**Kick-off: bench bonder for small cable shops**

Small cable and connector shops solder wires and flat cables to connectors by hand, one face at a time. The second heating often loosens the first row. We will sell them a benchtop pulse-heat hot-bar bonder that solders both faces of a connector at once, with two work stations so that one part can be loaded while the other is bonded. It goes in our catalogue as a mid-priced machine, so cost matters but must not spoil repeatability. Plan for 200 a year.

**Work**
- Solder rows up to 12 mm long and 2.5 mm wide.
- Bars up to 350 °C, reached within 1 s and even within 40 K along the row. Each face has its own heat setting.
- Force settable from 50 to 200 N. Heating starts only once the bars press.
- One bond every 10 s, all shift, with half a second of full heating in each.
- Each station carries a customer's nest and part of up to 0.5 kg, on a mounting area of at least 55 x 80 mm.
- The setter moves each station at least 5 mm either way, towards or from the bars, in steps of 0.05 mm or finer.

**Place and supply**
- At most 600 mm wide, 750 mm deep without the mains plug, and 600 mm high, with everything that sticks out.
- At most 60 kg, so that two people can lift it on to a bench.
- One 230 V, 16 A single-phase socket, 3,600 W. Shop air at 6 bar.
- Solder beads and flux fall on it daily.

**Safety and upkeep**
- No hand may be caught by anything that closes or shifts. An emergency stop must end heating and open the bars.
- Customers change worn bars themselves with hand tools.

Processes and suppliers are open.

**Design reasoning**

## What the joint asks for

Two bars pinch the joint, so 200 N goes up into the upper bar and 200 N down into the lower one. The stations carry only 0.5 kg each. The joint overhangs its station's rear edge, where both bars can reach it.

The hard case is 200 N on a short joint at 350 °C. At the other end, 50 N must not drown in seal friction.

## Layout

| Choice | Taken | Alternative, and why it loses |
|---|---|---|
| Two stations | Table sliding 100 mm sideways | A turntable for two 64 x 92 mm fixtures sweeps a 195 mm circle, 103 mm deeper than the fixtures. The 680 mm machine grows past 750 mm. |
| Head support | One 20 mm post behind the joint | Two columns beside the bars must clear the 264 mm that the fixtures sweep, and they stand where the hands load parts. |
| Force setting | Spring between cylinder and ram | By air pressure alone, 50 N less about 16 N of moving weight is 34 N / 412 mm² = 0.08 MPa, where seal friction decides the force. |
| Lower bar | Rises 8 mm | A fixed bar at joint height would scrape each joint as the table shifts. |

The base is 400 x 655 mm. Its 15 mm deck carries table, lift and post in front and the electrical cabinet behind.

## Heating bars

Each bar is 15 mm long and 3 mm wide, on two legs 2.5 mm wide. In titanium grade 5 its resistance is about 1.7 µΩm x (2 x 8/7.5 + 12.5/9)/mm = 6 mΩ. At 300 A that is 540 W into 0.6 J/K, or some 900 K/s, and the bar takes 1.8 V of the transformer's 4 V. The legs are thinner than the 3 mm bar and so keep its ends hot. In pure titanium I estimate 30 K along the face; grade 5 conducts heat only about half as well, so its evenness has yet to be worked out.

A short joint in mid-bar bends it over the 10 mm window: 200 x 10/4 / (3 x 3²/6) = 111 MPa. Pure titanium has lost more than half its 275 MPa yield at 350 °C, so it would have little or no margin. Grade 5 keeps over 400 MPa at that heat.

Finned copper arms carry current to the upper bar and clamp the ram through an insulating sleeve. Air nozzles cool both bars.

## Force and guidance

The force spring (2 mm wire, 10 coils) gives about 13.7 N/mm, and its nut travels 12 mm. With 2 mm of overtravel and about 11 N of ram weight, the force runs from 43 to 207 N. A flag trips an optical switch about 1 mm after landing and permits heating. The stroke sleeve sets the overtravel for each joint's thickness.

| Axis | Needs | Drive gives at 0.5 MPa | Guide |
|---|---|---|---|
| Table | About 2 kg to move, then to stay on its stop | 16 mm bore, 5 mm rod: 90 N | 90 x 55/90 = 55 N a block |
| Head | 200 − 11 = 189 N | 25 mm bore, 10 mm through rod: 206 N | Yoke: 189 x 62 mm = 12 of 58 N m. Ram: 200 x 76.5/43 = 356 of 5,600 N a block |
| Lift | 200 N plus about 7 N of weight | 32 mm bore: 402 N | About 5 of 22 N m |
| Station trim | Hold against the micrometer | Two springs: 6 to 28 N | 9 mm ball guide |

The lift is about twice as strong as the head needs, so the lower bar stays on its stops.

The ram's weakest section is its 10 mm spigot: 200 x 48.5 mm gives 99 MPa. C45 yields above 300 MPa, but fatigue at the spigot's sharp shoulder has to be worked out before release. The post sees 200 x 138.5 mm = 27.7 N m, or 35 MPa. Stiffness decides its size: post and ram together let the bar creep forward by an estimated 0.2 mm at full force.

## Pieces and processes

At 200 a year no press tool or casting die pays. Sheet is laser-cut and bent, and most of the rest is milled or turned. Inside corners get cutter radii.

| Pieces | Material | Process |
|---|---|---|
| Base tray, console, panels, cabinet cover | Steel DC01, 1.5 mm | Laser, bend, powder coat |
| Hatch, regulator and cylinder brackets, cover rails, flag | Steel DC01 | Laser, bend where needed; coat |
| Deck, carriage, end blocks, stages, post foot, align posts, head frame, yoke, ram carrier, lift | Aluminium 6061-T6 | Mill; carriage, post foot and head frame anodised black |
| Housing front, head cover, plates | Aluminium 5052-H32 | Laser; head cover anodised black |
| Housing lid | Stainless 304 | Laser, bend |
| Post; ram | Hardened shaft steel; C45 | Turn, mill, chrome; post ground |
| Spring barrel; plunger, drive pin and force screw | 11SMnPb30; C45 | Turn, blacken |
| Force nut, stroke sleeve; force knob | Brass C360; 6061-T6 | Turn |
| Arms; bus bars | Copper | Mill; laser and bend; nickel |
| Jaws; heating bars | Brass C360; titanium grade 5 | Mill |
| Insulators | Phenolic laminate | Mill or turn |
| Springs; nozzles | Spring steel; copper tube | Coil; bend |
| Key and control boards | FR4 | Etch, solder |

Bought: cylinders, valves, ball guides, shock absorbers, micrometers, transformers, thyristor modules, displays and rail-mounted gear.

## Keeping hands and solder out

A guard door would have to open at every load. Instead, both start buttons must be held (ISO 13851 type III C) while the table shifts and while lift and head close. One hand can still span them, 198 mm apart and uncovered. They must change places with reset and stop, which sets them 318 mm apart against the standard's 260 mm, and get covers against the elbow. Once the gap is shut, the hands are free to load the other station. The stop button drops heating and valves, and the head rises.

The 1 mm slit between the lower arms is filled by a laminate leaf that stands 1 to 2 mm proud nearly everywhere in the open, so that a small solder bead doesn't bridge it.

## Leads and hoses

Each bar has its own 2 kVA transformer, controller and 50 mm² leads. The upper pair leaves through the front panel to bus bars on the post's foot, and braided straps arch from there to the moving arms. The lower pair runs under the deck. Air goes through 4 mm tubes from a manifold under the deck.

## Assembly and service

Table, lift, stations and post are built on the deck, which is lowered on to the base. The head is built on the bench and hung on the post. Transformers, panels and wiring follow, then cover and hatch. The hatch opens two thirds of the floor.

The upper bar comes off with four M3 screws. The lower one lifts out with its jaws after two M4 screws. The setter levels a new bar in the play of its 3.2 mm holes, which takes care.

## Check against the brief

| Target | Verdict |
|---|---|
| 600 x 750 x 600 mm | Met: about 523 x 680 x 512 mm with gauge, buttons and fan guard |
| 60 kg | About 52 kg estimated; to be weighed |
| Row 12 x 2.5 mm | Length met: 15 mm. The 3 mm width leaves 0.25 mm a side, and the bar's creep takes about 0.2 mm of it; cover at full force is to be tested |
| 350 °C within 1 s | About 0.4 s for a bare bar at 300 A; to be tested on joints |
| Even within 40 K | Missed so far: the 30 K estimate holds for pure titanium only. Grade 5 has to be worked out, both in the pulse and when held at heat, and then tested |
| Own heat for each face | Met: two channels |
| 50 to 200 N, heat only under force | Switch fitted. Force by calculation 43 to 207 N; the top end has only 3% to spare and is to be tested |
| Bond every 10 s | Moves take about 2 s, and heating is 5% duty against 10% rated; cooling to be tested, and the contactors' life at 2,880 closings a shift to be worked out |
| 0.5 kg, 55 x 80 mm | Met: 64 x 92 mm top; 5 N x 46 mm = 0.23 N m on a guide good for over 10 N m |
| 5 mm either way, 0.05 mm steps | Met: 6.5 mm, 0.5 mm a turn |
| 16 A, 3,600 W | Met: both channels at 500 A on the 4 V taps would draw 4,000 VA, 17.4 A, so the controllers cap each pulse at the 300 A that the bars need. That is 2 x 300 x 4 = 2,400 VA, or 10.4 A, which leaves 1,200 VA for the 24 V supplies and the transformers' magnetising current; the total is to be measured at the inlet |
| 6 bar air | Met, regulated to 5.5 bar: the head then gives 227 N for the 189 N needed |
| Solder and flux | Slit filled; leaf to be tested, 6 mm from the hot bar. The table's rail lies open for up to 122 mm beside the carriage and must get a cover |
| Hands, emergency stop | Missed for closing and shifting until the start buttons are moved and covered. The bars are then about 220 mm away, which at a hand's 1.6 m/s leaves 0.14 s to stop, to be tested; the table passes nearer, and its safe distance has to be worked out. Missed for the return strokes: while the hands are free, the lift sinks to 1 mm above the deck, and the upper arm's air elbow rises to 15 mm below the head. Fixed guards must keep fingers out of both gaps; their room beside the straps and for bar changes has to be worked out. The guards are still missing from the model below; they, the start buttons, the rail's cover, the bars' evenness, the spigot's fatigue and the pricing hold up its release |
| Bars changed by hand tools | Met without the guards: four M3 socket screws a bar, after two M4 for the lower one; to be tried again with them |
| Mid-priced | Not costed; to be priced at 200 a year before release |

Other weak spots: the head has only 17 N to spare at 5 bar, so below that the top force settings may not trip the switch. After an emergency stop the table starts from vented chambers, and its first shift may arrive at an estimated 0.3 m/s. With up to 111 N at 5.5 bar over the 5 mm stroke that is about 0.64 J, to be checked against the shock absorbers' rating.

design.py (build123d, millimetres) builds the pieces and their assembly, and ends with product, the parts list, where each made piece names the folder of its shop programs. Its other words: bodies: what moves as one, the first standing still; joins: how the copies of a body hold; joints: a tree, each at 0 in the pose drawn; after: joints that move first; holds_by: the pair that keeps a setting, or hand, or load; stops: copies that meet at the end of a range; couples: gears, screws, belts and cables; followers: pushed along until they touch; springs: their two ends; cables: drawn only; order: each copy with the way it comes from, and how far; show: about six seconds of the product at work; pushed: stays until it is moved on; slings: cloth or cord fast to two bodies; yearly: how many are made in a year; spec: the ratings, loads, sizes and flows of such a product; drives: what moves each axis; tools: tool points with their payload. Part 1 of 4:

FILE: design.py
"""Benchtop pulse-heat hot-bar bonder: two thermodes pinch the joint, and a shuttle serves them from two fixtures."""

from functools import cache
from itertools import permutations, product as combinations
from math import cos, radians, sin, sqrt, tan

from build123d import *


UP, DOWN, LEFT, RIGHT, FRONT, BACK = (Vector(v) for v in [(0, 0, 1), (0, 0, -1), (-1, 0, 0), (1, 0, 0), (0, -1, 0), (0, 1, 0)])
CUT = Mode.SUBTRACT
SIDES = (-1, 1)


def both(size, middle=0):
    return middle - size, middle + size


def grid(x, y, z):
    """Every combination of the given coordinates."""
    return list(combinations(*(v if isinstance(v, (tuple, list)) else (v,) for v in (x, y, z))))


# Metric threads: pitch, clearance hole, counterbore, cap head, key
PITCH = {3: 0.5, 4: 0.7, 5: 0.8, 6: 1.0, 8: 1.25}
CLEAR = {3: 3.4, 4: 4.5, 5: 5.5, 6: 6.6}
SEAT, SEAT_DEPTH = {3: 6.0, 4: 7.5, 5: 9.0}, {3: 3.5, 4: 4.5, 5: 5}
CAP_HEAD = {3: 5.5, 4: 7.0, 5: 8.5, 6: 10.0}
KEY = {3: 2.5, 4: 3, 5: 4, 6: 5, 8: 6}
SUNK = 2.24                                     # ISO 10642 head, in diameters
CLINCH = {3: (4.2, 6.3, 1.5), 4: (5.4, 7.9, 2), 5: (6.4, 8.7, 2), 6: (8.7, 11, 4)}    # hole, body, height
FINE = 1.0                                      # pitch of the M10, M12, M14, M16 and M22 fine threads
LEAD_IN = 0.4
GROOVE, SEAT_PLAY = 1, 0.05                     # depth of a locating groove, and its play on each side
DOWEL_D, DOWEL_DEPTH, DOWEL_ROOM = 4, 9, 8      # ISO 2338 dowels: their depth in the deck and in what they locate

# Base
WIDTH, SHEET, BEND_R, FLANGE = 400, 1.5, 1.5, 24
HALF, CORNER = WIDTH / 2, SHEET + BEND_R
EDGE_BREAK = 0.2                                # blanks too large to tumble are brushed on both faces before they are bent
FOOT_H, BASE_H, BASE_FRONT = 10, 70, -385
REAR = 270                                      # depth of the cabinet
KNEE, SLOPE, INSET = 33, 40, 0.5                # the console leans back from the knee
BUTTON_X, BUTTON_UP, BUTTON_HOLE = (-159, -99, 99, 159), 30, 22.3    # IEC 60947-5-1 22 mm holes
CONSOLE = Vector(0, -cos(radians(SLOPE)), sin(radians(SLOPE)))
BUTTONS = grid(BUTTON_X, INSET + BUTTON_UP * sin(radians(SLOPE)), KNEE + BUTTON_UP * cos(radians(SLOPE)))
FEET = grid(both(165), (-335, 235), SHEET)
FLOW_Y = {-1: (-320, -170), 1: (-250, -190)}    # flow controls: on the left for the table; on the right for the nozzles
FLOW_Z, FLOW_PORTS, FLOW_SCREWS = 36, 9, 10
FLOW_HOLES = {side: grid(side * (HALF - SHEET), FLOW_Y[side], both(FLOW_SCREWS, FLOW_Z)) for side in SIDES}
AIR_ENTRY = (HALF, -120, 38)
INLET_Z, INLET_CUT, INLET_SCREWS = 35, (32.5, 24.5), 21              # IEC 60320 C20 panel cut-out
BREAKER_X, BREAKER_CUT, BREAKER_SCREWS = -70, (44.5, 22.5), 27       # the main switch, beside the inlet
REAR_HOLES = grid(both(INLET_SCREWS) + both(BREAKER_SCREWS, BREAKER_X), REAR, INLET_Z)
BASE_EARTH = (45, 235, 0)
CYLINDER_NOTCH = (-192, (-314, -280))           # lets the table's cylinder pass the flange
HATCH_OPENING = [(106, -330, 6), (174, -262, 6), (174, 190, 6)]       # right halves
HATCH_EDGE = [(112, -350, 6), (194, -268, 6), (194, 210, 6)]
HATCH_SCREWS = [(side * x, y, SHEET) for side in SIDES for x, y in [(100, -340), (185, -255), (185, -105), (185, 45), (185, 195)]]

# Deck
DECK_T, DECK_FRONT, DECK_CHAMFER = 15, -354, 4
DECK_Z = FOOT_H + BASE_H + DECK_T
UNDER = DECK_Z - DECK_T
EDGE_X = 186
DECK_SCREWS = grid(both(EDGE_X), (-324, -187, -38), 0)
HOSE_HOLE, SENSOR_HOLE, BUSH_D = (120, -43, 0), (88, -129, 0), 14
TIE_Z, TIE_W = 4, 3.6                           # the tie round the head's hoses
HARNESS_HOLE, MAINS_HOLE = (20, 54, 0), (0, 218, 0)
HARNESS_SLOT, LANE_PITCH = (35, 9), 5           # half sizes
LEAD_D, POWER_HOLE, POWER_BORE = 13, 22, 18.5   # H01N2-D 50 mm2 cable
LOWER_PLUG, DECK_EARTH = (100, -172, 0), (60, 232, 0)
VALVE_X, VALVE_Y, VALVE_PITCH = -155, -170, 19
MANIFOLD_SCREWS = grid(6, both(43), 0)
VALVES = [VALVE_Y + VALVE_PITCH * k for k in (-1.5, -0.5, 0.5, 1.5)]  # table, lift, cooling, head
MANIFOLD_H, VALVE_H, VALVE_SCREWS = 22, 27, [(-12, 5), (26, -5)]
REGULATOR_X, REGULATOR_Y, REGULATOR_Z, PORT_Z, REGULATOR_GAP = 249, -60, 80, 21, 12
REGULATOR_SCREWS, REGULATOR_THREAD, BRACKET_T = grid(HALF, both(12, REGULATOR_Y), -6), (5, 12), 3

# Cabinet
CABINET_H, COVER_R = 325, 3
INSIDE_HALF, COVER_PLAY = HALF - SHEET, 0.5     # for paint and bending; the screws spring the cover's sides in
PANEL_H, PANEL_HALF = CABINET_H - 2, INSIDE_HALF - COVER_PLAY
PANEL_FIX = 13                                  # screws from the panel's face
PANEL_FEET = grid((-140, -50, 50, 140), PANEL_FIX, SHEET)
PANEL_NUT_Z = (60, 262)
RAIL_Y, RAIL_L, RAIL_H, RAIL_NUT_Z = REAR / 2, 200, 20, 11
RAIL_NUTS, RAIL_BOLTS = both(65), both(85)
RAIL_HOLES = grid(both(EDGE_X), [RAIL_Y + y for y in RAIL_BOLTS], 0)
DISPLAY_X, DISPLAY_Z, WINDOW = 116.5, 258, (118, 70)
DISPLAY_BOARD, DISPLAY_HOLES = (144, 104), grid(both(69), both(48.5), 0)      # 240 x 128 graphic module
KEYS_X, KEYS_Z, KEY_PITCH, KEY_D = 138, 142, 18, 8
KEYS = grid(*[[KEY_PITCH * k for k in (-1.5, -0.5, 0.5, 1.5)]] * 2, 0)
KEY_BOARD, KEY_BOARD_HOLES = (80, 100), grid(both(36), both(44), 0)
CONTROL_BOARD = (148, 107)
BOARD_T, BOARD_HOLE, STANDOFF_D, STANDOFF_H, SPACER_H = 1.6, 3.2, 6, 10, 15
SELECTOR_X, SELECTOR_Z, TICKS, TICK_R, TICK_W, TICK_DEEP = 62, 136.5, 12, (16, 21), 1.2, 0.3
SELECTOR_PEG = (9.5, 3)                         # against turning: radius, diameter
ROCKER_X, ROCKER_Z, ROCKER_CUT = 167, 36, (22.2, 28.2)
LEAD_X, LEAD_Z, LEAD_HOLE = 76.5, 63, 19
SOCKET_X, SOCKET_Z = 21, 236                    # the right socket
FAN_Z, FAN_HOLES = 70, grid(both(35.75), both(35.75), 0)               # 80 mm fan
DIN_Z, DIN_H, DIN_SCREWS = 205, 7.5, (-172, 0, 172)                    # EN 60715 TS35 rail
REAR_EARTH, FRONT_EARTH, COVER_EARTH = (-60, 0, 140), (62, 0, 182), (182, 170, CABINET_H)
GEAR = {"Contactor": (both(170), 18), "Current transducer": (both(151), 18), "Sync transformer": ([-123], 36), "Power supply": ([-84], 40),
        "Safety relay": ([-52], 22.5), "Two-hand relay": ([-28], 22.5), "Sequencer": ([35], 100), "Terminal strip": ([101], 30),
        "Board supply": ([126], 18)}            # places and width on the rail
GEAR_H, GEAR_DEPTH = 90, 65
TRANSFORMER_X, TRANSFORMER_Y, TRANSFORMER_HOLES = 105, 166, grid(both(56), both(44), 3)
PAD_X, PAD_Y, PAD_Z, PAD_TOP = 25, -66, 72, 95  # secondary terminals, tapped in front and on top
SINK_Y, SINK_H, SINK_HOLES, SSR_HOLES = (98, 170), 45, grid(both(30), 0, 4), both(23.75)

# MGN ball guides: rail width and height, block width, height and length, screw pattern, rail pitch and thread, depths of the threads
GUIDE = {"15C": dict(rail=(15, 10), block=(32, 16, 42), holes=(25, 20), pitch=40, m=4, rail_thread=7, block_thread=4),
         "9H": dict(rail=(9, 6.5), block=(20, 10, 40), holes=(15, 16), pitch=20, m=3, rail_thread=5.5, block_thread=3)}
GUIDE["15H"] = {**GUIDE["15C"], "block": (32, 16, 59), "holes": (25, 25)}
RAIL_HALF = GUIDE["15C"]["rail"][0] / 2
GUIDE_H, BLOCK_HALF = GUIDE["15C"]["block"][1], GUIDE["15C"]["block"][0] / 2
ACROSS, ALONG = (v / 2 for v in GUIDE["15C"]["holes"])

# Table
TABLE_Y, TABLE_TRAVEL, TABLE_RAIL = -316, 100, 280
TABLE_RAIL_HOLES = [GUIDE["15C"]["pitch"] * k for k in range(-3, 4)]
RAIL_DOWELS = grid(both(120), TABLE_Y - RAIL_HALF - DOWEL_D / 2, 0)    # the rail is pushed against them
HOUSING_HALF, HOUSING_H, HOUSING_Y, HOUSING_FRONT_T, END_T, HOUSING_SCREW_Z = 156, 29, -334, 3, 10, 14
LID_Y, LID_LIP, LID_NOTCH = (-295, -222), 9, (23, -242)               # the notch for the lower thermode
LID_SCREWS = (LID_Y[0] + 9, LID_Y[1] - 9)
END_X, END_SCREWS = HOUSING_HALF - END_T / 2, (-322, -270)
SHOCK_Y, SHOCK_Z, SHOCK_D, SHOCK_L, SHOCK_CAP, SHOCK_STROKE = -306, 22, 10, 57, 5, 5
CARRIAGE_X, CARRIAGE_Y, CARRIAGE_T, CARRIAGE_SEAT = (-36, 118), (-17, 20), 15, 6.5
TABLE_BLOCKS = (-10, 80)
CARRIAGE_HOLES = [p for x in TABLE_BLOCKS for p in grid(both(ALONG, x), both(ACROSS), CARRIAGE_T)]
PIN_X, PIN_Y, PIN_D, PIN_SEAT, END_THREAD = 110, -302.5, 8, 4, (5, 9)
CYLINDER_Z, CYLINDER_X, EYE_T = 62, -36, 8
SPARE_STROKE = 5                                # at each end, so that the shock absorbers set the stations
PIN_SHANK, PIN_FLANGE, PIN_L = 9, (13, 4), DECK_Z + GUIDE_H - CYLINDER_Z - EYE_T / 2
BRACKET_HOLES = grid(19, both(12), 0)

# Fixture stages
STATIONS = (0, TABLE_TRAVEL)
STAGE_Y, STAGE_Z = -286, DECK_Z + GUIDE_H + CARRIAGE_T - GROOVE
STAGE_HALF, STAGE_T, STAGE_FRONT, STAGE_REAR, STAGE_RAIL = 12, 7, -53, 33, 55
STAGE_SCREWS, STAGE_SEAT = grid(both(6.5), -33, STAGE_T), 4
STAGE_RAIL_HOLES = [GUIDE["9H"]["pitch"] * k for k in (-1, 0, 1)]
LUG_X, LUG_Y, LUG_H = (11, 23), 17, 16
TRIM = 6.5
FIXTURE, SKIRT, FIXTURE_H, FIXTURE_ROOM, FIXTURE_SEAT = (32, 46), 1.5, 23, (24, 40), 3.5
CEILING = STAGE_T + GUIDE["9H"]["block"][1]
FIXTURE_SCREWS = grid(*[both(v / 2) for v in GUIDE["9H"]["holes"]], FIXTURE_H)
NEST_HOLES = grid(both(28), both(38), FIXTURE_H)                       # for the clamps that suit each job
FRONT_HOLES = grid(-20, -FIXTURE[1], (5, 15))
RETURN_X, RETURN_Z, RETURN_SEAT, RETURN_D, RETURN_WIRE, RETURN_FREE, RETURN_COILS = 15, 12, 3, 5, 0.6, 36, 18
RETURN_L = FIXTURE_ROOM[1] - LUG_Y + RETURN_SEAT
SIDE_SCREW_Z, LIMIT_Y = 11, LUG_Y + TRIM + 1.5
STEM_D, STEM_L, MICROMETER_Z, MICROMETER_L, SPINDLE_PITCH = 9.5, 11, 18.5, 58, 0.5    # 13 mm micrometer head, 9.5 stem
BRACKET_Z = (-2, 26)
BRACKET_SCREWS = grid(both(6), -STEM_L, STAGE_T / 2)
WORK_Z = STAGE_Z + FIXTURE_H

# Post
POST_Y, POST_D, POST_TOP, POST_FLAT, POST_PLAY, POST_CHAMFER = -88, 20, 299, 1, 0.05, 1
POST_FOOT, POST_FLANGE, POST_DEPTH = (26, 82), (46, 33), 25            # half width and height of each step; half depth
FOOT_BOLTS, FOOT_HOLE = grid(both(38), both(17), POST_FLANGE[1]), 8.5  # a key reaches them past the bus bars
FOOT_DOWELS, FOOT_DOWEL_D, FOOT_SLOT = grid(both(32), 0, 0), 6, 6.04   # they guide the foot along the table
FOOT_SETS, POST_SCREW, POST_SCREW_L = (20, 62), 8, 16
SPOT_D, SPOT_PILOT = 6, (2, 4)                  # seats for the cone points of the lower set screws
ALIGN_Z, ALIGN_GAP, ALIGN_H, ALIGN_HALF, ALIGN_SCREWS = 27, 3, 38, 10, both(5.5)
ALIGN_FACE, ALIGN_TRAVEL, ALIGN_BACK = 40, 1, 0.5                      # the spindles are backed off a turn once the foot is bolted
ALIGN_X = ALIGN_FACE + ALIGN_GAP
BUS_T, BUS_Z, BUS_STRIP, BUS_TAIL = 4, 102, 9, 57
BUS_HOLES = grid(0, 6, (55, 74))
LAMINATE_T, BUSH, BUSH_BORE = 2, (9, 2, 6, 3.5), 4.2          # insulating plates; bush: flange, its height, shank, its length
TERMINAL_X, WING_X = 56, 65

# Head
HEAD_Z, HEAD_HALF, HEAD_H, HEAD_Y, COVER_T, PLATE_T = 247, 19, 129, (-124, 26), 2, 0.5
ROOM_Y, ROOM_Z, BOSS_Y, ROOM_R, RELIEF = (-116, 20), (7, 121), -16, 4.5, 3
BOSS_H, WALL_X, LEDGE, SCREW_ACCESS = 56, 17, 1.5, 11                  # the right side is a wall of the frame
HEAD_SETS = (14, 42)
HEAD_RAIL, HEAD_RAIL_Z = 113, 64
HEAD_RAIL_HOLES = [GUIDE["15C"]["pitch"] * k for k in (-1, 0, 1)]
COVER_HOLES = [(-88, 125), (21, 125), (-78, 3.5), (18, 26)]
PLUG_HOLE, PLUG = (-120, 25), (8, 36, 17)       # miniature thermocouple plug and socket
WIRE_HOLE, WIRE_HOLE_D = (-15.5, HEAD_Y[1], 72), 4
NAME_PLATE, NAME_PLATE_Z, CHART_PLATE, CHART_AT = (37, 117), 69, (119, 76), (-37, 75)
STROKE, OVERTRAVEL = 25, 3
RAM_Y, SPRING_Y, SWITCH_Y, YOKE_GUIDE_Y = -90, -62, -53.5, -33         # from the post
SLIDE_Y, PAD_T = ROOM_Y[0] + GUIDE_H, 12.5
# At 200 N the yoke's long block takes 12 of its 58 N m, and the carrier's two blocks 360 of their 5600 N each.
YOKE_Z, YOKE_T, YOKE_HALF, YOKE_Y, YOKE_DROP = 353, 13, 12.5, (-83, 11), 42
YOKE_RAIL, YOKE_RAIL_Z, YOKE_BLOCK, YOKE_FACE = 100, 63, -24, WALL_X + GROOVE - GUIDE_H
YOKE_HOLES = grid(-YOKE_HALF, both(ACROSS, YOKE_GUIDE_Y), both(GUIDE["15H"]["holes"][1] / 2, YOKE_BLOCK))
YOKE_RAIL_SCREWS = grid(HEAD_HALF + COVER_T, YOKE_GUIDE_Y, [YOKE_RAIL_Z + z for z in HEAD_RAIL_HOLES])
CARRIER_Z, CARRIER_H, CARRIER_Y, CARRIER_PAD, CARRIER_LIP = YOKE_Z - YOKE_T - OVERTRAVEL, 52, (SLIDE_Y - RAM_Y, 11.5), 21, 2
CARRIER_BLOCKS, TAIL_Z, TAIL_END = (-36.5, 6.5), (-43, -30), 40
CARRIER_HOLES = [(x, CARRIER_Y[1] if z < 0 else CARRIER_Y[0] + PAD_T, z)
                 for middle in CARRIER_BLOCKS for z in both(ALONG, middle) for x in both(ACROSS)]
SWITCH_HOLES, FLAG_HOLES, FLAG_H, FLAG_T, FLAG_HALF = both(9.5), grid((6.5, 12.5), 0, 0), 25, 1, 3.5
FLAG_SEATS, FLAG_THREAD = [(x, SWITCH_Y - RAM_Y, TAIL_Z[1]) for x, _, _ in FLAG_HOLES], (3, 7)
LIFT, LIFT_TRIM, PISTON_T = 8, 2, 7
# Compact cylinders. The lift pushes about twice as hard as the head, so that the lower thermode stays on its stops.
PRESS_AIR = dict(bore=25, stroke=STROKE, body=40, holes=grid(both(14), both(14), 0), m=4, rod=10, thread=(5, 11), end=6, reach=6, reeds=2)
LIFT_AIR = dict(bore=32, stroke=LIFT + LIFT_TRIM, body=45, holes=grid(both(17), both(17), 0), m=5, rod=12, thread=(6, 12), end=8.5, reach=7, reeds=1)
PRESS_H, LIFT_H = (size["stroke"] + PISTON_T + 2 * size["end"] for size in (PRESS_AIR, LIFT_AIR))
ROD_D = PRESS_AIR["rod"]
SLEEVE_BORE, SLEEVE_THREAD, SLEEVE_FLATS, COMPACT_SEAT = 10.5, 8, (17, 8), 5
BUMPER_T, SLEEVE_D, SLEEVE_L, SLEEVE_NUT, ROD_SHOULDER, ROD_TOP = 4, 20, 36, 10, 462, 508
BUMPER_Z = HEAD_Z + HEAD_H + PRESS_H + STROKE
BARREL_D, BARREL_BORE, BARREL_H, BARREL_THREAD, BARREL_LIP, BARREL_SEAT = 18, 13, 53, (16, 6), 3, 9
KNOB_D, KNOB_H, KNOB_BORE, JOURNAL_D, JOURNAL_FLAT, COLLAR = 21, 12, 9.5, 5, 2, (11, 3.5)
THRUST_T = 1                                    # a greased polymer washer takes the spring's load off the collar
BARREL_RELIEF, FORCE_THREAD, SCREW_RELIEF, KNOB_SCREW_Z = (14.6, 1.6), 6, (4.6, 2), 5
NUT_H, NUT_RANGE, POINTER_D, SLOT_W, SCALE_PITCH, SCALE_W = 8, (-4, 8), 2, 2.4, 3, 1
PLUNGER_D, PLUNGER_HEAD = 8, (12.6, 3)
FORCE_D, FORCE_WIRE, FORCE_COILS, FORCE_FREE, FORCE_L = 12.5, 2, 10, 44.3, 40
NUT_Z = PLUNGER_HEAD[1] - BARREL_SEAT + FORCE_L                        # over the yoke
RAM_D, SPIGOT_D = 12, 10
RAM_BODY_D, RAM_HEAD_D, RAM_TOP, RAM_FLAT = 18, 14, 30, 6              # inside the head

# Thermode mounts
ARM_Z, ARM_H, ARM_X, ARM_Y, WING_Y = 217, 24, (0.5, 18.5), (-42, 31), (8, 16)
INSULATOR_D, INSULATOR_BORE, INSULATOR_RIM = 14, SPIGOT_D, (17, 3)
CROSS_D, CROSS_L, CROSS_SEAT, ARM_CHAMFER = 4, 24, 12.5, 2.5          # a laminate pin clocks the arms on the ram
CLAMP_Y, CLAMP_SEAT, CLAMP_THREAD = (-13, 24), 7, (4, 12)
FINS, FIN_PITCH, FIN_SLOT, FIN_FIRST = 5, 4, (2.2, 4), -37
JAW_T, JAW_X, JAW_SCREWS, JAW_DROP = 5, 4.5, (-4, -15), 31.5
BLADE_T, BLADE_HALF, BLADE_X, BLADE_PAD, BLADE_L, BLADE_LEG, BLADE_BAR, BLADE_GAP = 3, 12.5, (3.5, 9.5), 3.5, 14.5, 2.5, 3, 0.8
BAR_HALF, BLADE_NECK, BLADE_R = 7.5, 5.5, 1.6
AIR_X, AIR_BACK = 9, 20                         # cooling passage, from the centre and from the thermode
NOZZLE_D, NOZZLE_WALL, NOZZLE_FEED, NOZZLE_R, NOZZLE_BEND, NOZZLE_TIP, NOZZLE_AIM, NOZZLE_IN = 3, 0.5, 19, 6, 90, 6, 25, (6, 10)
NOZZLE_HOLE, AIR_PORT = NOZZLE_D + 0.1, (5, 5)
BLADE_Y = POST_Y + RAM_Y + ARM_Y[0] - JAW_T     # the thermodes' rear faces
STRAP_W, STRAP_T, STRAP_RISE, STRAP_R = 19, 4, 28, 14

# Lower lift
# The cylinder stands between the stops and the thermode, which leaves the block 6 of its 22 N m at most.
LIFT_Y, LIFT_Z, LIFT_T, LIFT_HALF, LIFT_SPAN, LIFT_SEAT = -192, DECK_Z + 1, 8, 18, (-28, 44), (11, 3.5)
EAR_X, EAR_Y, EAR_HALF = 40, 11, 9
LOWER_Z, LOWER_H, LOWER_L = LIFT_Z + LIFT_T + LAMINATE_T, 16, 63
LOWER_ROW, LOWER_SCREWS = WORK_Z - LIFT - BLADE_L - LOWER_Z, grid(10, (33, 51), LOWER_H)
JAW_HALF, LOWER_JAW_L, LOWER_JAW_SCREW, LEAF_PROUD = BLADE_PAD + 1, 12, (14.5, 6), 2
LEAF_RAMP, LEAF_R = (2, 6), 2.2                 # the slit leaf: foot and top of its ramp ahead of the lower block
LOWER_PORT, LOWER_PASSAGE = (ARM_X[1], AIR_BACK, 4.5), (2.5, ARM_X[1] - AIR_X)
UPRIGHT_H, UPRIGHT_MID, UPRIGHT_SEAT, UPRIGHT_SCREWS = 34, 14.5, 4, grid(both(6), LIFT_SPAN[1] - PAD_T / 2, 0)
UPRIGHT_HOLES = grid(both(ACROSS), -PAD_T / 2, both(ALONG, UPRIGHT_MID))
STAND_Y, STAND_HALF, STAND_T, STAND_H, CHEEK_L, CHEEK_X = LIFT_Y + LIFT_SPAN[1] + GUIDE_H, 28, 12, 55, 28, 23
STAND_SCREWS, STAND_DOWELS = grid(both(CHEEK_X), (-22, 6), 0), grid(both(CHEEK_X), -8, 0)      # 420 N on each front screw at full lift force
STAND_SLOT = (4.6, 4.04)                        # the left dowel locates the stand, and the right one clocks it in a slot
LIFT_RAIL, LIFT_RAIL_Z, LIFT_RAIL_HOLES = 53, 28, both(GUIDE["15C"]["pitch"] / 2)
HOOD_T, APRON, EAR_T = 9, (26, 26), 8           # the lower block: roof; depth and height of its apron; ears
HOOD_Y = LIFT_Y + EAR_Y - EAR_HALF
LUG_T, LUG_BARREL = 3, 12
POWER_HOLES = (grid(both(TERMINAL_X), BLADE_Y + LOWER_L + LUG_BARREL / 2, 0) + [MAINS_HOLE]
               + grid(both(PAD_X, TRANSFORMER_X), TRANSFORMER_Y + PAD_Y - LUG_BARREL / 2, 0))


def facing(at, face, heading=None):
    """A place whose z stands on a face."""
    return Plane(at, heading or (BACK if abs(face.X) > 0.5 else RIGHT), face).location


def outline(corners):
    """A polygon; a third number rounds its corner."""
    with BuildSketch() as shape:
        Polygon(*[c[:2] for c in corners], align=None)
        for u, v, *radius in corners:
            if radius:
                fillet(shape.vertices().sort_by_distance((u, v, 0))[0], radius[0])
    return shape.sketch


def oblong(u, v, r=0):
    return [(a, b, r) if r else (a, b) for a, b in [(u[0], v[0]), (u[1], v[0]), (u[1], v[1]), (u[0], v[1])]]


def mirrored(half):
    """A symmetric outline from its right half."""
    return half + [(-c[0], *c[1:]) for c in reversed(half)]


def bent(path, t=SHEET, r=BEND_R):
    """The section of a sheet from the corners of its outer face; every bend turns left."""
    points = [Vector(p) for p in path]
    normals = [UP.cross(b - a).normalized() for a, b in zip(points, points[1:])]
    mitres = [(a + b) / (1 + a.dot(b)) for a, b in zip(normals[:1] + normals, normals + normals[-1:])]
    inner = [p + m * t for p, m in zip(points, mitres)]
    corner = lambda k, p, radius: (p.X, p.Y, radius) if 0 < k < len(points) - 1 else (p.X, p.Y)
    return [corner(k, p, r + t) for k, p in enumerate(points)] + [corner(k, p, r) for k, p in enumerate(inner)][::-1]


def prism(axis, corners, span, mode=Mode.ADD):
    """Extrudes an outline along x, y or z."""
    plane, way = {"x": (Plane.YZ.offset(span[0]), RIGHT), "y": (Plane.XZ.offset(-span[0]), BACK), "z": (Plane.XY.offset(span[0]), UP)}[axis]
    extrude(plane * outline(corners), span[1] - span[0], way, mode=mode)


def break_edges(sheet, size):
    """Breaks the edges of a bent sheet's outline and windows, on both faces; a size of 0 leaves them as the laser cuts them."""
    across = lambda edge: abs(edge.length - SHEET) < 0.01
    cuts = [face for face in sheet.faces() if any(map(across, face.edges()))]
    straight = [face for face in cuts if face.geom_type == GeomType.PLANE]
    flange_ends = [face for face in straight if face.edges().filter_by(GeomType.CIRCLE)]
    # flange ends that meet in a corner, and lands under two thicknesses long, are brushed too, but drawn square
    square = [a for a, b in permutations(flange_ends, 2) if set(a.edges()) & set(b.edges())] + [f for f in straight if f.area < 2 * SHEET ** 2]
    if size:
        chamfer([edge for face in cuts if face not in square for edge in face.edges() if not across(edge) and not edge.is_closed], size)


def turned(corners, mode=Mode.ADD):
    """Revolves an outline of (radius, z) about z."""
    revolve(Plane.XZ * outline(corners), Axis.Z, mode=mode)


def block(x, y, z, mode=Mode.ADD):
    with Locations((min(x), min(y), min(z))):
        Box(*(abs(b - a) for a, b in (x, y, z)), align=Align.MIN, mode=mode)


def rod(points, way, d, length, mode=Mode.ADD):
    with Locations(*[facing(p, way) for p in points]):
        Cylinder(d / 2, length, align=(Align.CENTER, Align.CENTER, Align.MIN), mode=mode)


def disc(d, z, mode=Mode.ADD):
    rod([(0, 0, min(z))], UP, d, abs(z[1] - z[0]), mode)


def hexagon(flats, z, mode=Mode.ADD):
    r = flats / 2 / cos(radians(30))
    prism("z", [(r * cos(radians(a)), r * sin(radians(a))) for a in range(0, 360, 60)], z, mode)


def drill(points, face, d, depth):
    rod(points, -face, d, depth, CUT)


def tap(points, face, m, depth):
    """A blind thread with its tapping hole three pitches deeper."""
    drill(points, face, m, depth)
    drill(points, face, m - PITCH[m], depth + 3 * PITCH[m])


def counterbore(points, face, m, depth, seat):
    drill(points, face, CLEAR[m], depth)
    drill(points, face, SEAT[m], seat)


def cone(points, face, d):
    """A 90 degree countersink or lead-in, d across at the face."""
    with Locations(*[facing(p, -face) for p in points]):
        Cone(d / 2, 1, d / 2 - 1, align=(Align.CENTER, Align.CENTER, Align.MIN), mode=CUT)


def countersink(points, face, m, depth):
    drill(points, face, CLEAR[m], depth)
    cone(points, face, SUNK * m)


def ream(points, face, d, depth):
    drill(points, face, d, depth)
    cone(points, face, d + 2 * LEAD_IN)


def dowel_hole(points, face, d, depth):
    """A blind H7 hole, drilled deeper than it is reamed."""
    ream(points, face, d, depth)
    drill(points, face, d - 0.2, depth + 2)


def moved(points, x=0, y=0, z=0):
    return [(p[0] + x, p[1] + y, p[2] + z) for p in points]


def on_panel(pattern, x, z):
    """A flat pattern on the cabinet's face, once for each x."""
    return [(middle + p[0], 0, z + p[1]) for middle in x for p in pattern]


def ends(d, z, lead=LEAD_IN):
    """The outline of a round that is chamfered at both ends."""
    return [(d / 2 - lead, z[0]), (d / 2, z[0] + lead), (d / 2, z[1] - lead), (d / 2 - lead, z[1])]


# Base and cabinet

def make_base_tray(edge=EDGE_BREAK):
    with BuildPart() as tray:
        prism("y", bent([(FLANGE - HALF, BASE_H), (-HALF, BASE_H), (-HALF, 0), (HALF, 0), (HALF, BASE_H), (HALF - FLANGE, BASE_H)]),
              (BASE_FRONT, REAR - CORNER))
        prism("x", bent([(REAR - FLANGE, 0), (REAR, 0), (REAR, BASE_H - INSET)]), both(HALF - CORNER))
        top = BASE_H - CORNER
        prism("x", [(BASE_FRONT, KNEE), (BASE_FRONT + (top - KNEE) * tan(radians(SLOPE)), top), (DECK_FRONT, top), (DECK_FRONT, BASE_H),
                    (BASE_FRONT, BASE_H)], both(HALF), CUT)
        drill(moved(DECK_SCREWS + RAIL_HOLES, z=BASE_H), UP, CLINCH[5][0], SHEET)
        drill(FEET, UP, CLINCH[6][0], SHEET)
        block((CYLINDER_NOTCH[0], 0), CYLINDER_NOTCH[1], (BASE_H - SHEET, BASE_H), CUT)
        prism("z", mirrored(HATCH_OPENING), (0, SHEET), CUT)
        drill(HATCH_SCREWS, UP, CLINCH[4][0], SHEET)
        drill([BASE_EARTH], DOWN, 4, SHEET)
        for side in SIDES:
            drill(FLOW_HOLES[side], LEFT * side, CLINCH[3][0], SHEET)
            drill([p for y in FLOW_Y[side] for p in grid(side * HALF, both(FLOW_PORTS, y), FLOW_Z)], RIGHT * side, 10, SHEET)
        drill([AIR_ENTRY], RIGHT, 14.3, SHEET)
        for x, (width, height) in [(0, INLET_CUT), (BREAKER_X, BREAKER_CUT)]:
            prism("y", oblong(both(width / 2, x), both(height / 2, INLET_Z), 1), (REAR - SHEET, REAR), CUT)
        drill(REAR_HOLES, BACK, CLINCH[3][0], SHEET)
        break_edges(tray, edge)
        if edge:                                    # the upright edges of the open rear corners
            with Locations(*grid(both(HALF) + both(INSIDE_HALF), REAR - CORNER, BASE_H / 2),
                           *grid(both(HALF - CORNER), (REAR - SHEET, REAR), BASE_H / 2)):
                Box(edge * sqrt(2), edge * sqrt(2), BASE_H - 2 * CORNER, rotation=(0, 0, 45), mode=CUT)
    return tray.part


def make_service_hatch():
    """Opens on to the valves, both cylinders, the buttons' contacts and all that is wired under the deck."""
    with BuildPart() as hatch:
        prism("z", mirrored(HATCH_EDGE), (0, SHEET))
        drill(HATCH_SCREWS, UP, CLEAR[4], SHEET)
    return hatch.part


def make_console():
    top = BASE_H - SHEET
    with BuildPart() as console:
        prism("x", bent([(INSET + (top - KNEE) * tan(radians(SLOPE)), top), (INSET, KNEE), (INSET, SHEET), (16, SHEET)]), both(INSIDE_HALF - 0.2))
        drill(BUTTONS, CONSOLE, BUTTON_HOLE, SHEET)
    return console.part


def make_deck():
    with BuildPart() as deck:
        block(both(HALF), (DECK_FRONT, REAR), (-DECK_T, 0))
        chamfer(deck.edges().group_by(Axis.Z)[-1].sort_by(Axis.Y)[0], DECK_CHAMFER)
        countersink(DECK_SCREWS, UP, 5, DECK_T)
        tap(moved(MANIFOLD_SCREWS, VALVE_X, VALVE_Y, -DECK_T), DOWN, 4, 10)
        drill(RAIL_HOLES, UP, CLEAR[5], DECK_T)
        # table
        drill(grid(TABLE_RAIL_HOLES, TABLE_Y, 0) + grid(both(END_X), END_SCREWS, 0), UP, CLEAR[4], DECK_T)
        with BuildSketch():
            with Locations((PIN_X - TABLE_TRAVEL / 2, PIN_Y)):
                SlotCenterToCenter(TABLE_TRAVEL + 4, PIN_SHANK + 2)
        extrude(amount=-DECK_T, mode=CUT)
        tap(moved(BRACKET_HOLES, CYLINDER_X, PIN_Y, -DECK_T), DOWN, 4, 8)
        dowel_hole(RAIL_DOWELS + moved(STAND_DOWELS, y=STAND_Y), UP, DOWEL_D, DOWEL_DEPTH)
        # lift and post
        drill([(0, LIFT_Y, 0)], UP, LIFT_AIR["rod"] + 2, DECK_T)
        tap(moved(LIFT_AIR["holes"], 0, LIFT_Y, -DECK_T), DOWN, LIFT_AIR["m"], 8)
        drill(moved(STAND_SCREWS, y=STAND_Y), UP, CLEAR[4], DECK_T)
        dowel_hole(moved(FOOT_DOWELS, y=POST_Y), UP, FOOT_DOWEL_D, DOWEL_DEPTH)
        tap(moved(FOOT_BOLTS, y=POST_Y, z=-POST_FLANGE[1]), UP, 6, DECK_T - 3 * PITCH[6])
        drill(grid(both(ALIGN_X + STEM_L / 2), [POST_Y + y for y in ALIGN_SCREWS], 0), UP, CLEAR[4], DECK_T)
        drill([HOSE_HOLE, SENSOR_HOLE], UP, BUSH_D, DECK_T)
        tap([LOWER_PLUG], UP, 3, 9)
        # cabinet
        tap([(x, y, 0) for x, _, _ in PANEL_FEET for y in (PANEL_FIX, REAR - PANEL_FIX)] + [DECK_EARTH], UP, 4, 9)
        tap([p for y in SINK_Y for p in moved(SINK_HOLES, y=y, z=-SINK_HOLES[0][2])], UP, 4, 9)
        tap([p for x in both(TRANSFORMER_X) for p in moved(TRANSFORMER_HOLES, x, TRANSFORMER_Y, -TRANSFORMER_HOLES[0][2])], UP, 6,
            DECK_T - 3 * PITCH[6])
        drill(POWER_HOLES, UP, POWER_HOLE, DECK_T)
        prism("z", oblong(*map(both, HARNESS_SLOT, HARNESS_HOLE), 6), (-DECK_T, 0), CUT)
        tap(REGULATOR_SCREWS, RIGHT, *REGULATOR_THREAD)
    return deck.part


def panel_blank():
    """A cabinet panel with four flanges, open at the corners."""
    prism("z", bent([(-PANEL_HALF, FLANGE), (-PANEL_HALF, 0), (PANEL_HALF, 0), (PANEL_HALF, FLANGE)]), (CORNER, PANEL_H - CORNER))
    prism("x", bent([(FLANGE, PANEL_H), (0, PANEL_H), (0, 0), (FLANGE, 0)]), both(PANEL_HALF - CORNER))
    drill(PANEL_FEET, UP, CLEAR[4], SHEET)
    for side in SIDES:
        drill(grid(side * PANEL_HALF, PANEL_FIX, PANEL_NUT_Z), RIGHT * side, CLINCH[4][0], SHEET)


def make_front_panel(edge=EDGE_BREAK):
    with BuildPart() as panel:
        panel_blank()
        for side in SIDES:
            prism("y", oblong(both(WINDOW[0] / 2, side * DISPLAY_X), both(WINDOW[1] / 2, DISPLAY_Z), 1), (0, SHEET), CUT)
            prism("y", oblong(both(ROCKER_CUT[0] / 2, side * ROCKER_X), both(ROCKER_CUT[1] / 2, ROCKER_Z)), (0, SHEET), CUT)
        break_edges(panel, edge)
        drill(on_panel(KEYS, both(KEYS_X), KEYS_Z), FRONT, KEY_D + 0.6, SHEET)
        drill(grid(both(SELECTOR_X), 0, SELECTOR_Z), FRONT, 10.3, SHEET)
        drill(grid(both(SELECTOR_X), 0, SELECTOR_Z + SELECTOR_PEG[0]), FRONT, SELECTOR_PEG[1] + 0.4, SHEET)
        drill(grid(both(SOCKET_X), 0, SOCKET_Z), FRONT, 12.3, SHEET)
        drill(grid(both(LEAD_X), 0, LEAD_Z), FRONT, LEAD_HOLE, SHEET)
        with BuildSketch(Plane.XZ):                 # the selectors' dials
            with Locations(*[(x, SELECTOR_Z) for x in both(SELECTOR_X)]):
                with PolarLocations(sum(TICK_R) / 2, TICKS):
                    Rectangle(TICK_R[1] - TICK_R[0], TICK_W)
        extrude(amount=-TICK_DEEP, mode=CUT)
    return panel.part


def make_rear_panel(edge=EDGE_BREAK):
    with BuildPart() as panel:
        panel_blank()
        drill(on_panel(FAN_HOLES, [0], FAN_Z) + grid(DIN_SCREWS, 0, DIN_Z), FRONT, CLEAR[4], SHEET)
        drill([(0, 0, FAN_Z)], FRONT, 76, SHEET)
        drill([REAR_EARTH], FRONT, 4, SHEET)
        with BuildSketch(Plane.XZ):                 # air outlet
            with Locations((0, 285)):
                with GridLocations(12, 0, 29, 1):
                    SlotOverall(50, 4, rotation=90)
        extrude(amount=-SHEET, mode=CUT)
        break_edges(panel, edge)
    return panel.part


COVER_SCREWS = [(y, z) for y in (PANEL_FIX, REAR - PANEL_FIX) for z in PANEL_NUT_Z] + [(RAIL_Y + y, RAIL_NUT_Z) for y in RAIL_NUTS]


def make_cabinet_cover(edge=EDGE_BREAK):
    with BuildPart() as cover:
        prism("y", bent([(HALF, 0), (HALF, CABINET_H), (-HALF, CABINET_H), (-HALF, 0)], r=COVER_R), (0, REAR))
        break_edges(cover, edge)
        drill([(HALF, y, z) for y, z in COVER_SCREWS], RIGHT, 5, WIDTH)
    return cover.part


def make_cover_rail():
    with BuildPart() as rail:
        prism("y", bent([(-FLANGE, 0), (0, 0), (0, RAIL_H)]), both(RAIL_L / 2))
        drill(grid(EDGE_X - INSIDE_HALF, RAIL_BOLTS, 0), DOWN, CLEAR[5], SHEET)
        drill(grid(0, RAIL_NUTS, RAIL_NUT_Z), RIGHT, CLINCH[4][0], SHEET)
    return rail.part


REGULATOR_HOLES = moved(REGULATOR_SCREWS, -HALF, -REGULATOR_Y, DECK_Z - REGULATOR_Z)


def make_regulator_bracket():
    reach = REGULATOR_X - HALF - REGULATOR_GAP
    with BuildPart() as bracket:
        prism("y", bent([(0, 38), (0, -BRACKET_T), (reach + 21, -BRACKET_T)], BRACKET_T, BRACKET_T), both(21))
        drill([(reach, 0, 0)], UP, 30.4, BRACKET_T)
        drill(REGULATOR_HOLES, LEFT, CLEAR[5], BRACKET_T)
    return bracket.part


# Table

def make_housing_front():
    with BuildPart() as plate:
        block(both(HOUSING_HALF), (-HOUSING_FRONT_T, 0), (0, HOUSING_H))
        drill(grid(both(END_X), 0, HOUSING_SCREW_Z), BACK, CLEAR[3], HOUSING_FRONT_T)
    return plate.part


def make_housing_lid(edge=EDGE_BREAK):
    (front, rear), (half, end) = LID_Y, LID_NOTCH
    with BuildPart() as lid:
        prism("x", bent([(rear, 0.5), (rear, HOUSING_H), (front, HOUSING_H), (front, HOUSING_H - LID_LIP)]), both(HOUSING_HALF))
        block(both(half), (end, rear), (0, HOUSING_H), CUT)
        break_edges(lid, edge)
        drill(grid(both(END_X), LID_SCREWS, HOUSING_H), UP, CLEAR[3], SHEET)
    return lid.part


def make_end_block():
    front, lip, rear = (y - TABLE_Y for y in (HOUSING_Y, LID_Y[0] - 0.5, LID_Y[1] - CORNER - 0.5))
    seat, floor = HOUSING_H - SHEET, HOUSING_H - LID_LIP - 2.5
    with BuildPart() as end:
        prism("x", [(front, 0), (rear, 0), (rear, seat), (lip + 5, seat), (lip + 5, floor, 2.2), (lip, floor, 2.2), (lip, HOUSING_H),
                    (front, HOUSING_H)], both(END_T / 2))
        drill([(END_T / 2, SHOCK_Y - TABLE_Y, SHOCK_Z)], RIGHT, SHOCK_D, END_T)    # M10 x 1
        tap([(0, front, HOUSING_SCREW_Z)], FRONT, 3, 7)
        tap(grid(0, [y - TABLE_Y for y in LID_SCREWS], seat), UP, 3, 7)
        tap(grid(0, [y - TABLE_Y for y in END_SCREWS], 0), DOWN, 4, 7)
    return end.part


def make_carriage():
    pin = (PIN_X, PIN_Y - TABLE_Y)
    with BuildPart() as carriage:
        block(CARRIAGE_X, CARRIAGE_Y, (0, CARRIAGE_T))
        block(CARRIAGE_X, (8, CARRIAGE_Y[1]), (CARRIAGE_T - GROOVE, CARRIAGE_T), CUT)
        for x in STATIONS:                          # grooves that square the stages
            block(both(STAGE_HALF, x), CARRIAGE_Y, (CARRIAGE_T - GROOVE, CARRIAGE_T), CUT)
            drill(moved(STAGE_SCREWS, x, STAGE_Y - TABLE_Y, CARRIAGE_T - STAGE_T), UP, 4, CARRIAGE_T)
        counterbore(CARRIAGE_HOLES, UP, 3, CARRIAGE_T, CARRIAGE_SEAT)
        counterbore([(*pin, CARRIAGE_T)], UP, 5, CARRIAGE_T, CARRIAGE_SEAT)
        ream([(*pin, 0)], DOWN, PIN_D, PIN_SEAT)
    return carriage.part


def make_drive_pin():
    top, (flange, height) = PIN_L + PIN_SEAT - 0.2, PIN_FLANGE
    with BuildPart() as pin:
        turned([(0, 0), *ends(PIN_SHANK, (0, PIN_L))[:2], (PIN_SHANK / 2, PIN_L - height), (flange / 2, PIN_L - height), (flange / 2, PIN_L),
                (PIN_D / 2 - 0.015, PIN_L), *ends(PIN_D - 0.03, (0, top))[2:], (0, top)])
        tap([(0, 0, top)], UP, *END_THREAD)
        tap([(0, 0, 0)], DOWN, *END_THREAD)
    return pin.part


def make_cylinder_bracket():
    with BuildPart() as bracket:
        prism("y", bent([(27, 0), (0, 0), (0, -29)], BRACKET_T, BRACKET_T), both(19))
        drill([(0, 0, CYLINDER_Z - UNDER)], LEFT, 10.3, BRACKET_T)
        drill(BRACKET_HOLES, UP, CLEAR[4], BRACKET_T)
    return bracket.part


def make_stage_base():
    half = STAGE_HALF - 0.02
    with BuildPart() as base:
        prism("z", mirrored([(half, STAGE_FRONT), (half, -LUG_Y, 3.5), (LUG_X[1], -LUG_Y), (LUG_X[1], LUG_Y), (half, LUG_Y, 3.5),
                             (half, STAGE_REAR)]), (0, STAGE_T))
        for side in SIDES:
            block([side * x for x in LUG_X], both(LUG_Y), (STAGE_T, LUG_H))
        counterbore(STAGE_SCREWS, UP, 4, STAGE_T, STAGE_SEAT)
        counterbore(grid(0, STAGE_RAIL_HOLES, 0), DOWN, 3, STAGE_T, SEAT_DEPTH[3])
        drill(grid(both(RETURN_X), -LUG_Y, RETURN_Z), FRONT, RETURN_D + 0.5, RETURN_SEAT)
        tap(moved(BRACKET_SCREWS, y=STAGE_FRONT + STEM_L), FRONT, 3, 6)
    return base.part


def make_fixture_plate():
    with BuildPart() as plate:
        block(both(FIXTURE[0]), both(FIXTURE[1]), (SKIRT, FIXTURE_H))
        prism("z", oblong(both(FIXTURE_ROOM[0]), both(FIXTURE_ROOM[1]), 4.5), (SKIRT, CEILING), CUT)
        block(both(STAGE_HALF + 0.5), (-FIXTURE[1], -FIXTURE_ROOM[1]), (SKIRT, STAGE_T + 0.5), CUT)
        counterbore(FIXTURE_SCREWS, UP, 3, FIXTURE_H - CEILING, FIXTURE_SEAT)
        tap(NEST_HOLES, UP, 4, 8)
        drill(grid(both(RETURN_X), -FIXTURE[1], RETURN_Z), FRONT, 3, FIXTURE[1] - FIXTURE_ROOM[1])
        drill(FRONT_HOLES, FRONT, 2.8, FIXTURE[1] - FIXTURE_ROOM[1] + 1)
        drill(grid(-FIXTURE[0], (-LIMIT_Y, 0, LIMIT_Y), SIDE_SCREW_Z), LEFT, 3, FIXTURE[0] - FIXTURE_ROOM[0])
    return plate.part


def make_micrometer_bracket():
    with BuildPart() as bracket:
        block(both(STAGE_HALF), (-STEM_L, 0), BRACKET_Z)
        ream([(0, -STEM_L, MICROMETER_Z)], FRONT, STEM_D, STEM_L)
        counterbore(BRACKET_SCREWS, FRONT, 3, STEM_L, SEAT_DEPTH[3])
        drill([(STAGE_HALF, -STEM_L / 2, MICROMETER_Z)], RIGHT, 4, STAGE_HALF)
    return bracket.part


def spring(outer, wire, length):
    with BuildPart() as coil:
        disc(outer, (0, length))
        disc(outer - 2 * wire, (0, length), CUT)
    return coil.part


def make_return_spring():
    return spring(RETURN_D, RETURN_WIRE, RETURN_L)


# Post

def make_post_foot():
    with BuildPart() as foot:
        prism("y", mirrored([(POST_FLANGE[0], 0), POST_FLANGE, (POST_FOOT[0], POST_FLANGE[1]), POST_FOOT]), both(POST_DEPTH))
        ream([(0, 0, POST_FOOT[1])], UP, POST_D, POST_FOOT[1])
        drill(FOOT_BOLTS, UP, FOOT_HOLE, POST_FLANGE[1])              # room to align the head
        with BuildSketch():
            with Locations(*FOOT_DOWELS):
                SlotOverall(FOOT_DOWEL_D + 2 * ALIGN_TRAVEL, FOOT_SLOT)
        extrude(amount=DOWEL_ROOM, mode=CUT)
        drill(grid(0, POST_DEPTH, FOOT_SETS), BACK, POST_SCREW, POST_DEPTH)
        for side in SIDES:
            block((side * ALIGN_FACE, side * POST_FLANGE[0]), both(ALIGN_HALF + 1), (0, POST_FLANGE[1]), CUT)
            tap(moved(BUS_HOLES, side * POST_FOOT[0]), RIGHT * side, 4, 9)
    return foot.part


POST_L = POST_TOP - DECK_Z
POST_FLATS = [(base + low - 8, base + high + 8) for base, (low, high) in [(0, FOOT_SETS), (HEAD_Z - DECK_Z, HEAD_SETS)]]      # for the set screws
POST_SPOTS = grid(0, POST_D / 2 - POST_FLAT, (FOOT_SETS[0], HEAD_Z - DECK_Z + HEAD_SETS[0]))


def make_post():
    with BuildPart() as post:
        turned([(0, 0), *ends(POST_D - POST_PLAY, (0, POST_L), POST_CHAMFER), (0, POST_L)])
        for span in POST_FLATS:
            block(both(POST_D), (POST_D / 2 - POST_FLAT, POST_D), span, CUT)
        cone(POST_SPOTS, BACK, SPOT_D)
        drill(POST_SPOTS, BACK, *SPOT_PILOT)
    return post.part


def make_align_post():
    with BuildPart() as post:
        block((0, STEM_L), both(ALIGN_HALF), (0, ALIGN_H))
        ream([(STEM_L, 0, ALIGN_Z)], RIGHT, STEM_D, STEM_L)
        drill([(STEM_L / 2, 0, ALIGN_H)], UP, 4, ALIGN_H - ALIGN_Z)
        tap(grid(STEM_L / 2, ALIGN_SCREWS, 0), DOWN, 4, 7)
    return post.part


def make_bus_insulator():
    with BuildPart() as plate:
        block((0, LAMINATE_T), both(15, BUS_HOLES[0][1]), (BUS_Z - BUS_TAIL - 2, POST_FOOT[1]))
        drill(BUS_HOLES, LEFT, CLEAR[4], LAMINATE_T)
    return plate.part


def make_right_bus_bar():
    reach, middle = WING_X - POST_FOOT[0] - LAMINATE_T, BUS_HOLES[0][1]
    with BuildPart() as bar:
        prism("z", bent([(0, middle), (0, -POST_DEPTH), (reach, -POST_DEPTH)], BUS_T, BUS_T), both(BUS_STRIP, BUS_Z))
        block((0, BUS_T), both(12, middle), (BUS_Z - BUS_TAIL, BUS_Z + BUS_STRIP))
        drill(BUS_HOLES, LEFT, BUSH[2] + 0.3, BUS_T)
        drill([(reach - WING_X + TERMINAL_X, -POST_DEPTH, BUS_Z)], FRONT, CLEAR[6], BUS_T)
    return bar.part


def other_hand(piece):
    with BuildPart() as hand:
        add(piece)
        mirror(about=Plane.YZ, mode=Mode.REPLACE)
    return hand.part


def make_left_bus_bar():
    return other_hand(make_right_bus_bar())


def make_insulating_bush():
    flange, height, shank, length = BUSH
    with BuildPart() as bush:
        turned([(BUSH_BORE / 2, -length), (shank / 2, -length), (shank / 2, 0), (flange / 2, 0), (flange / 2, height), (BUSH_BORE / 2, height)])
    return bush.part

# Head

def make_head_frame():
    """A box that is open to the left: its right wall braces the rails against the post's boss."""
    (front, rear), (floor, roof) = ROOM_Y, ROOM_Z
    with BuildPart() as frame:
        block((-HEAD_HALF, HEAD_HALF + COVER_T), HEAD_Y, (0, HEAD_H))
        prism("x", [(front + LEDGE, floor), (BOSS_Y, floor, ROOM_R), (BOSS_Y, BOSS_H), (rear, BOSS_H, ROOM_R), (rear, roof, ROOM_R),
                    (front + LEDGE, roof)], (-HEAD_HALF, WALL_X), CUT)
        # a ledge and a groove square the two rails
        block((-HEAD_HALF, RAIL_HALF), (front, front + LEDGE), ROOM_Z, CUT)
        prism("x", oblong(both(RAIL_HALF + SEAT_PLAY, YOKE_GUIDE_Y), ROOM_Z, ROOM_R), (WALL_X, WALL_X + GROOVE), CUT)
        drill(grid(-HEAD_HALF, front + RELIEF, (floor + RELIEF, roof - RELIEF)), LEFT, 2 * ROOM_R, HEAD_HALF + WALL_X)    # clears the rail's ends
        ream([(0, 0, 0)], DOWN, POST_D, POST_TOP - HEAD_Z)            # the head stands on the post's end
        drill([(0, 0, 0)], DOWN, SCREW_ACCESS, BOSS_H)
        drill([(0, SPRING_Y, 0)], DOWN, SCREW_ACCESS, floor)          # the plunger is tightened once both rails are fixed
        drill([(0, RAM_Y, 0)], DOWN, RAM_BODY_D + 1, floor)
        drill([(0, SPRING_Y, HEAD_H)], UP, BARREL_D + 1, HEAD_H - roof)
        drill([(0, 0, HEAD_H)], UP, ROD_D + 2, HEAD_H - roof)
        drill(moved(PRESS_AIR["holes"], z=HEAD_H), UP, PRESS_AIR["m"], HEAD_H - roof + 1)
        counterbore(grid(0, HEAD_Y[0], [HEAD_RAIL_Z + z for z in HEAD_RAIL_HOLES]), FRONT, 4, front - HEAD_Y[0], SEAT_DEPTH[4])
        drill(YOKE_RAIL_SCREWS, RIGHT, CLEAR[4], HEAD_HALF + COVER_T - WALL_X)
        drill(grid(0, HEAD_Y[1], HEAD_SETS), BACK, POST_SCREW, HEAD_Y[1])
        drill([WIRE_HOLE], BACK, WIRE_HOLE_D, HEAD_Y[1] - rear + 1)
        tap([(-HEAD_HALF, y, z) for y, z in COVER_HOLES + [PLUG_HOLE]], LEFT, 3, 7)
    return frame.part


def make_head_cover():
    with BuildPart() as cover:
        block(both(COVER_T / 2), HEAD_Y, (0, HEAD_H))
        drill([(COVER_T / 2, y, z) for y, z in COVER_HOLES + [PLUG_HOLE]], RIGHT, CLEAR[3], COVER_T)
    return cover.part


def blank_plate(size):
    with BuildPart() as plate:
        prism("z", oblong(both(size[0] / 2), both(size[1] / 2), 1), (0, PLATE_T))
    return plate.part


def make_name_plate():
    """Covers the rail's screws."""
    return blank_plate(NAME_PLATE)


def make_chart_plate():
    return blank_plate(CHART_PLATE)


def make_yoke():
    seat, (thread, length) = both(BLOCK_HALF + SEAT_PLAY, YOKE_GUIDE_Y), BARREL_THREAD
    with BuildPart() as yoke:
        block(both(YOKE_HALF), YOKE_Y, (-YOKE_T, 0))
        block(both(YOKE_HALF), seat, (-YOKE_DROP, -YOKE_T))
        block((YOKE_FACE, YOKE_HALF), seat, (-YOKE_DROP, 0), CUT)
        drill(YOKE_HOLES, LEFT, CLEAR[3], YOKE_HALF + YOKE_FACE)
        drill([(0, 0, 0)], UP, CLEAR[5], YOKE_T)
        drill([(0, SPRING_Y, 0)], UP, thread, length + 1)             # M16 x 1
        drill([(0, SPRING_Y, 0)], UP, thread - FINE, BARREL_SEAT)
        drill([(0, SPRING_Y, 0)], UP, PLUNGER_D, YOKE_T)
        tap(grid(SWITCH_HOLES, SWITCH_Y, -YOKE_T), DOWN, 3, 7)
    return yoke.part


def make_ram_carrier():
    (front, rear), width = CARRIER_Y, (-BLOCK_HALF - CARRIER_LIP, BLOCK_HALF)
    with BuildPart() as carrier:
        prism("x", [(front, -CARRIER_H), (rear, -CARRIER_H), (rear, TAIL_Z[0]), (TAIL_END, TAIL_Z[0]), (TAIL_END, TAIL_Z[1]), (rear, TAIL_Z[1]),
                    (rear, 0), (front + PAD_T, 0), (front + PAD_T, CARRIER_PAD), (front, CARRIER_PAD)], width)
        block((width[0], -BLOCK_HALF), (front - CARRIER_LIP, front), (-CARRIER_H, CARRIER_PAD))       # squares it on both blocks
        drill([(x, front, z) for x, _, z in CARRIER_HOLES], FRONT, CLEAR[3], rear - front)
        ream([(0, 0, -CARRIER_H)], DOWN, RAM_HEAD_D, RAM_TOP + 1)
        drill([(width[0], 0, CARRIER_BLOCKS[0])], LEFT, 6, -width[0])
        drill([(0, SPRING_Y - RAM_Y, TAIL_Z[1])], UP, CLEAR[5], TAIL_Z[1] - TAIL_Z[0])
        tap(FLAG_SEATS, UP, *FLAG_THREAD)
    return carrier.part


def make_flag():
    with BuildPart() as flag:
        prism("y", bent([(-FLAG_T / 2, FLAG_H), (-FLAG_T / 2, 0), (BLOCK_HALF, 0)], FLAG_T, FLAG_T), both(FLAG_HALF))
        drill(FLAG_HOLES, DOWN, CLEAR[3], FLAG_T)
    return flag.part


PLUNGER_L = YOKE_Z - BARREL_SEAT - CARRIER_Z - TAIL_Z[1]


def make_spring_plunger():
    r, (head, height) = PLUNGER_D / 2 - 0.04, PLUNGER_HEAD
    with BuildPart() as plunger:
        turned([(0, -PLUNGER_L), (r - LEAD_IN, -PLUNGER_L), (r, LEAD_IN - PLUNGER_L), (r, 0), (head / 2, 0), (head / 2, height - LEAD_IN),
                (head / 2 - LEAD_IN, height), (0, height)])
        tap([(0, 0, -PLUNGER_L)], DOWN, *END_THREAD)
    return plunger.part


def make_force_spring():
    return spring(FORCE_D, FORCE_WIRE, FORCE_L)


POINTER_Z = NUT_Z + NUT_H / 2
SLOT_Z = both((NUT_RANGE[1] - NUT_RANGE[0] + POINTER_D - SLOT_W) / 2, POINTER_Z - sum(NUT_RANGE) / 2)
SCALE_Z, SCALE_Y = [POINTER_Z - z for z in range(NUT_RANGE[0], NUT_RANGE[1] + 1, SCALE_PITCH)], 1 - BARREL_D / 2      # 42 N a tick


def make_spring_barrel():
    (thread, length), (neck, width), roof = BARREL_THREAD, BARREL_RELIEF, BARREL_H - BARREL_LIP
    with BuildPart() as barrel:
        turned([(BARREL_BORE / 2, -length), (thread / 2 - 0.6, -length), (thread / 2, 0.6 - length), (thread / 2, -width), (neck / 2, -width),
                (neck / 2, 0),
                (BARREL_D / 2, 0), (BARREL_D / 2, BARREL_H), (JOURNAL_D / 2, BARREL_H), (JOURNAL_D / 2, roof), (BARREL_BORE / 2, roof)])
        with BuildSketch(Plane.XZ):                 # the pointer's slot
            with Locations((0, sum(SLOT_Z) / 2)):
                SlotCenterToCenter(SLOT_Z[1] - SLOT_Z[0], SLOT_W, rotation=90)
        extrude(amount=BARREL_D, mode=CUT)
        for z in SCALE_Z:
            block((0, -BARREL_D), (-BARREL_D, SCALE_Y), both(SCALE_W / 2, z), CUT)
    return barrel.part


SCREW_L = BARREL_H - BARREL_LIP - NUT_Z + NUT_RANGE[1]
KNOB_SEAT = BARREL_LIP + 1.5, BARREL_LIP + KNOB_BORE - 0.5


def make_force_screw():
    (collar, height), (neck, width), r, top = COLLAR, SCREW_RELIEF, JOURNAL_D / 2 - 0.025, KNOB_SEAT[1]
    with BuildPart() as screw:
        turned([(0, -SCREW_L), (neck / 2, -SCREW_L), (FORCE_THREAD / 2, 0.7 - SCREW_L), (FORCE_THREAD / 2, -height - width),
                (neck / 2, -height - width), (neck / 2, -height), (collar / 2, -height), (collar / 2, -THRUST_T),
                (r, -THRUST_T), (r, top - LEAD_IN), (r - LEAD_IN, top), (0, top)])
        block(both(JOURNAL_D), (JOURNAL_FLAT, JOURNAL_D), KNOB_SEAT, CUT)
    return screw.part


def make_force_nut():
    d = BARREL_BORE - 0.2
    with BuildPart() as nut:
        turned([(FORCE_THREAD / 2, 0), *ends(d, (0, NUT_H)), (FORCE_THREAD / 2, NUT_H)])
        drill([(0, -d / 2, NUT_H / 2)], FRONT, POINTER_D, d / 2)
    return nut.part
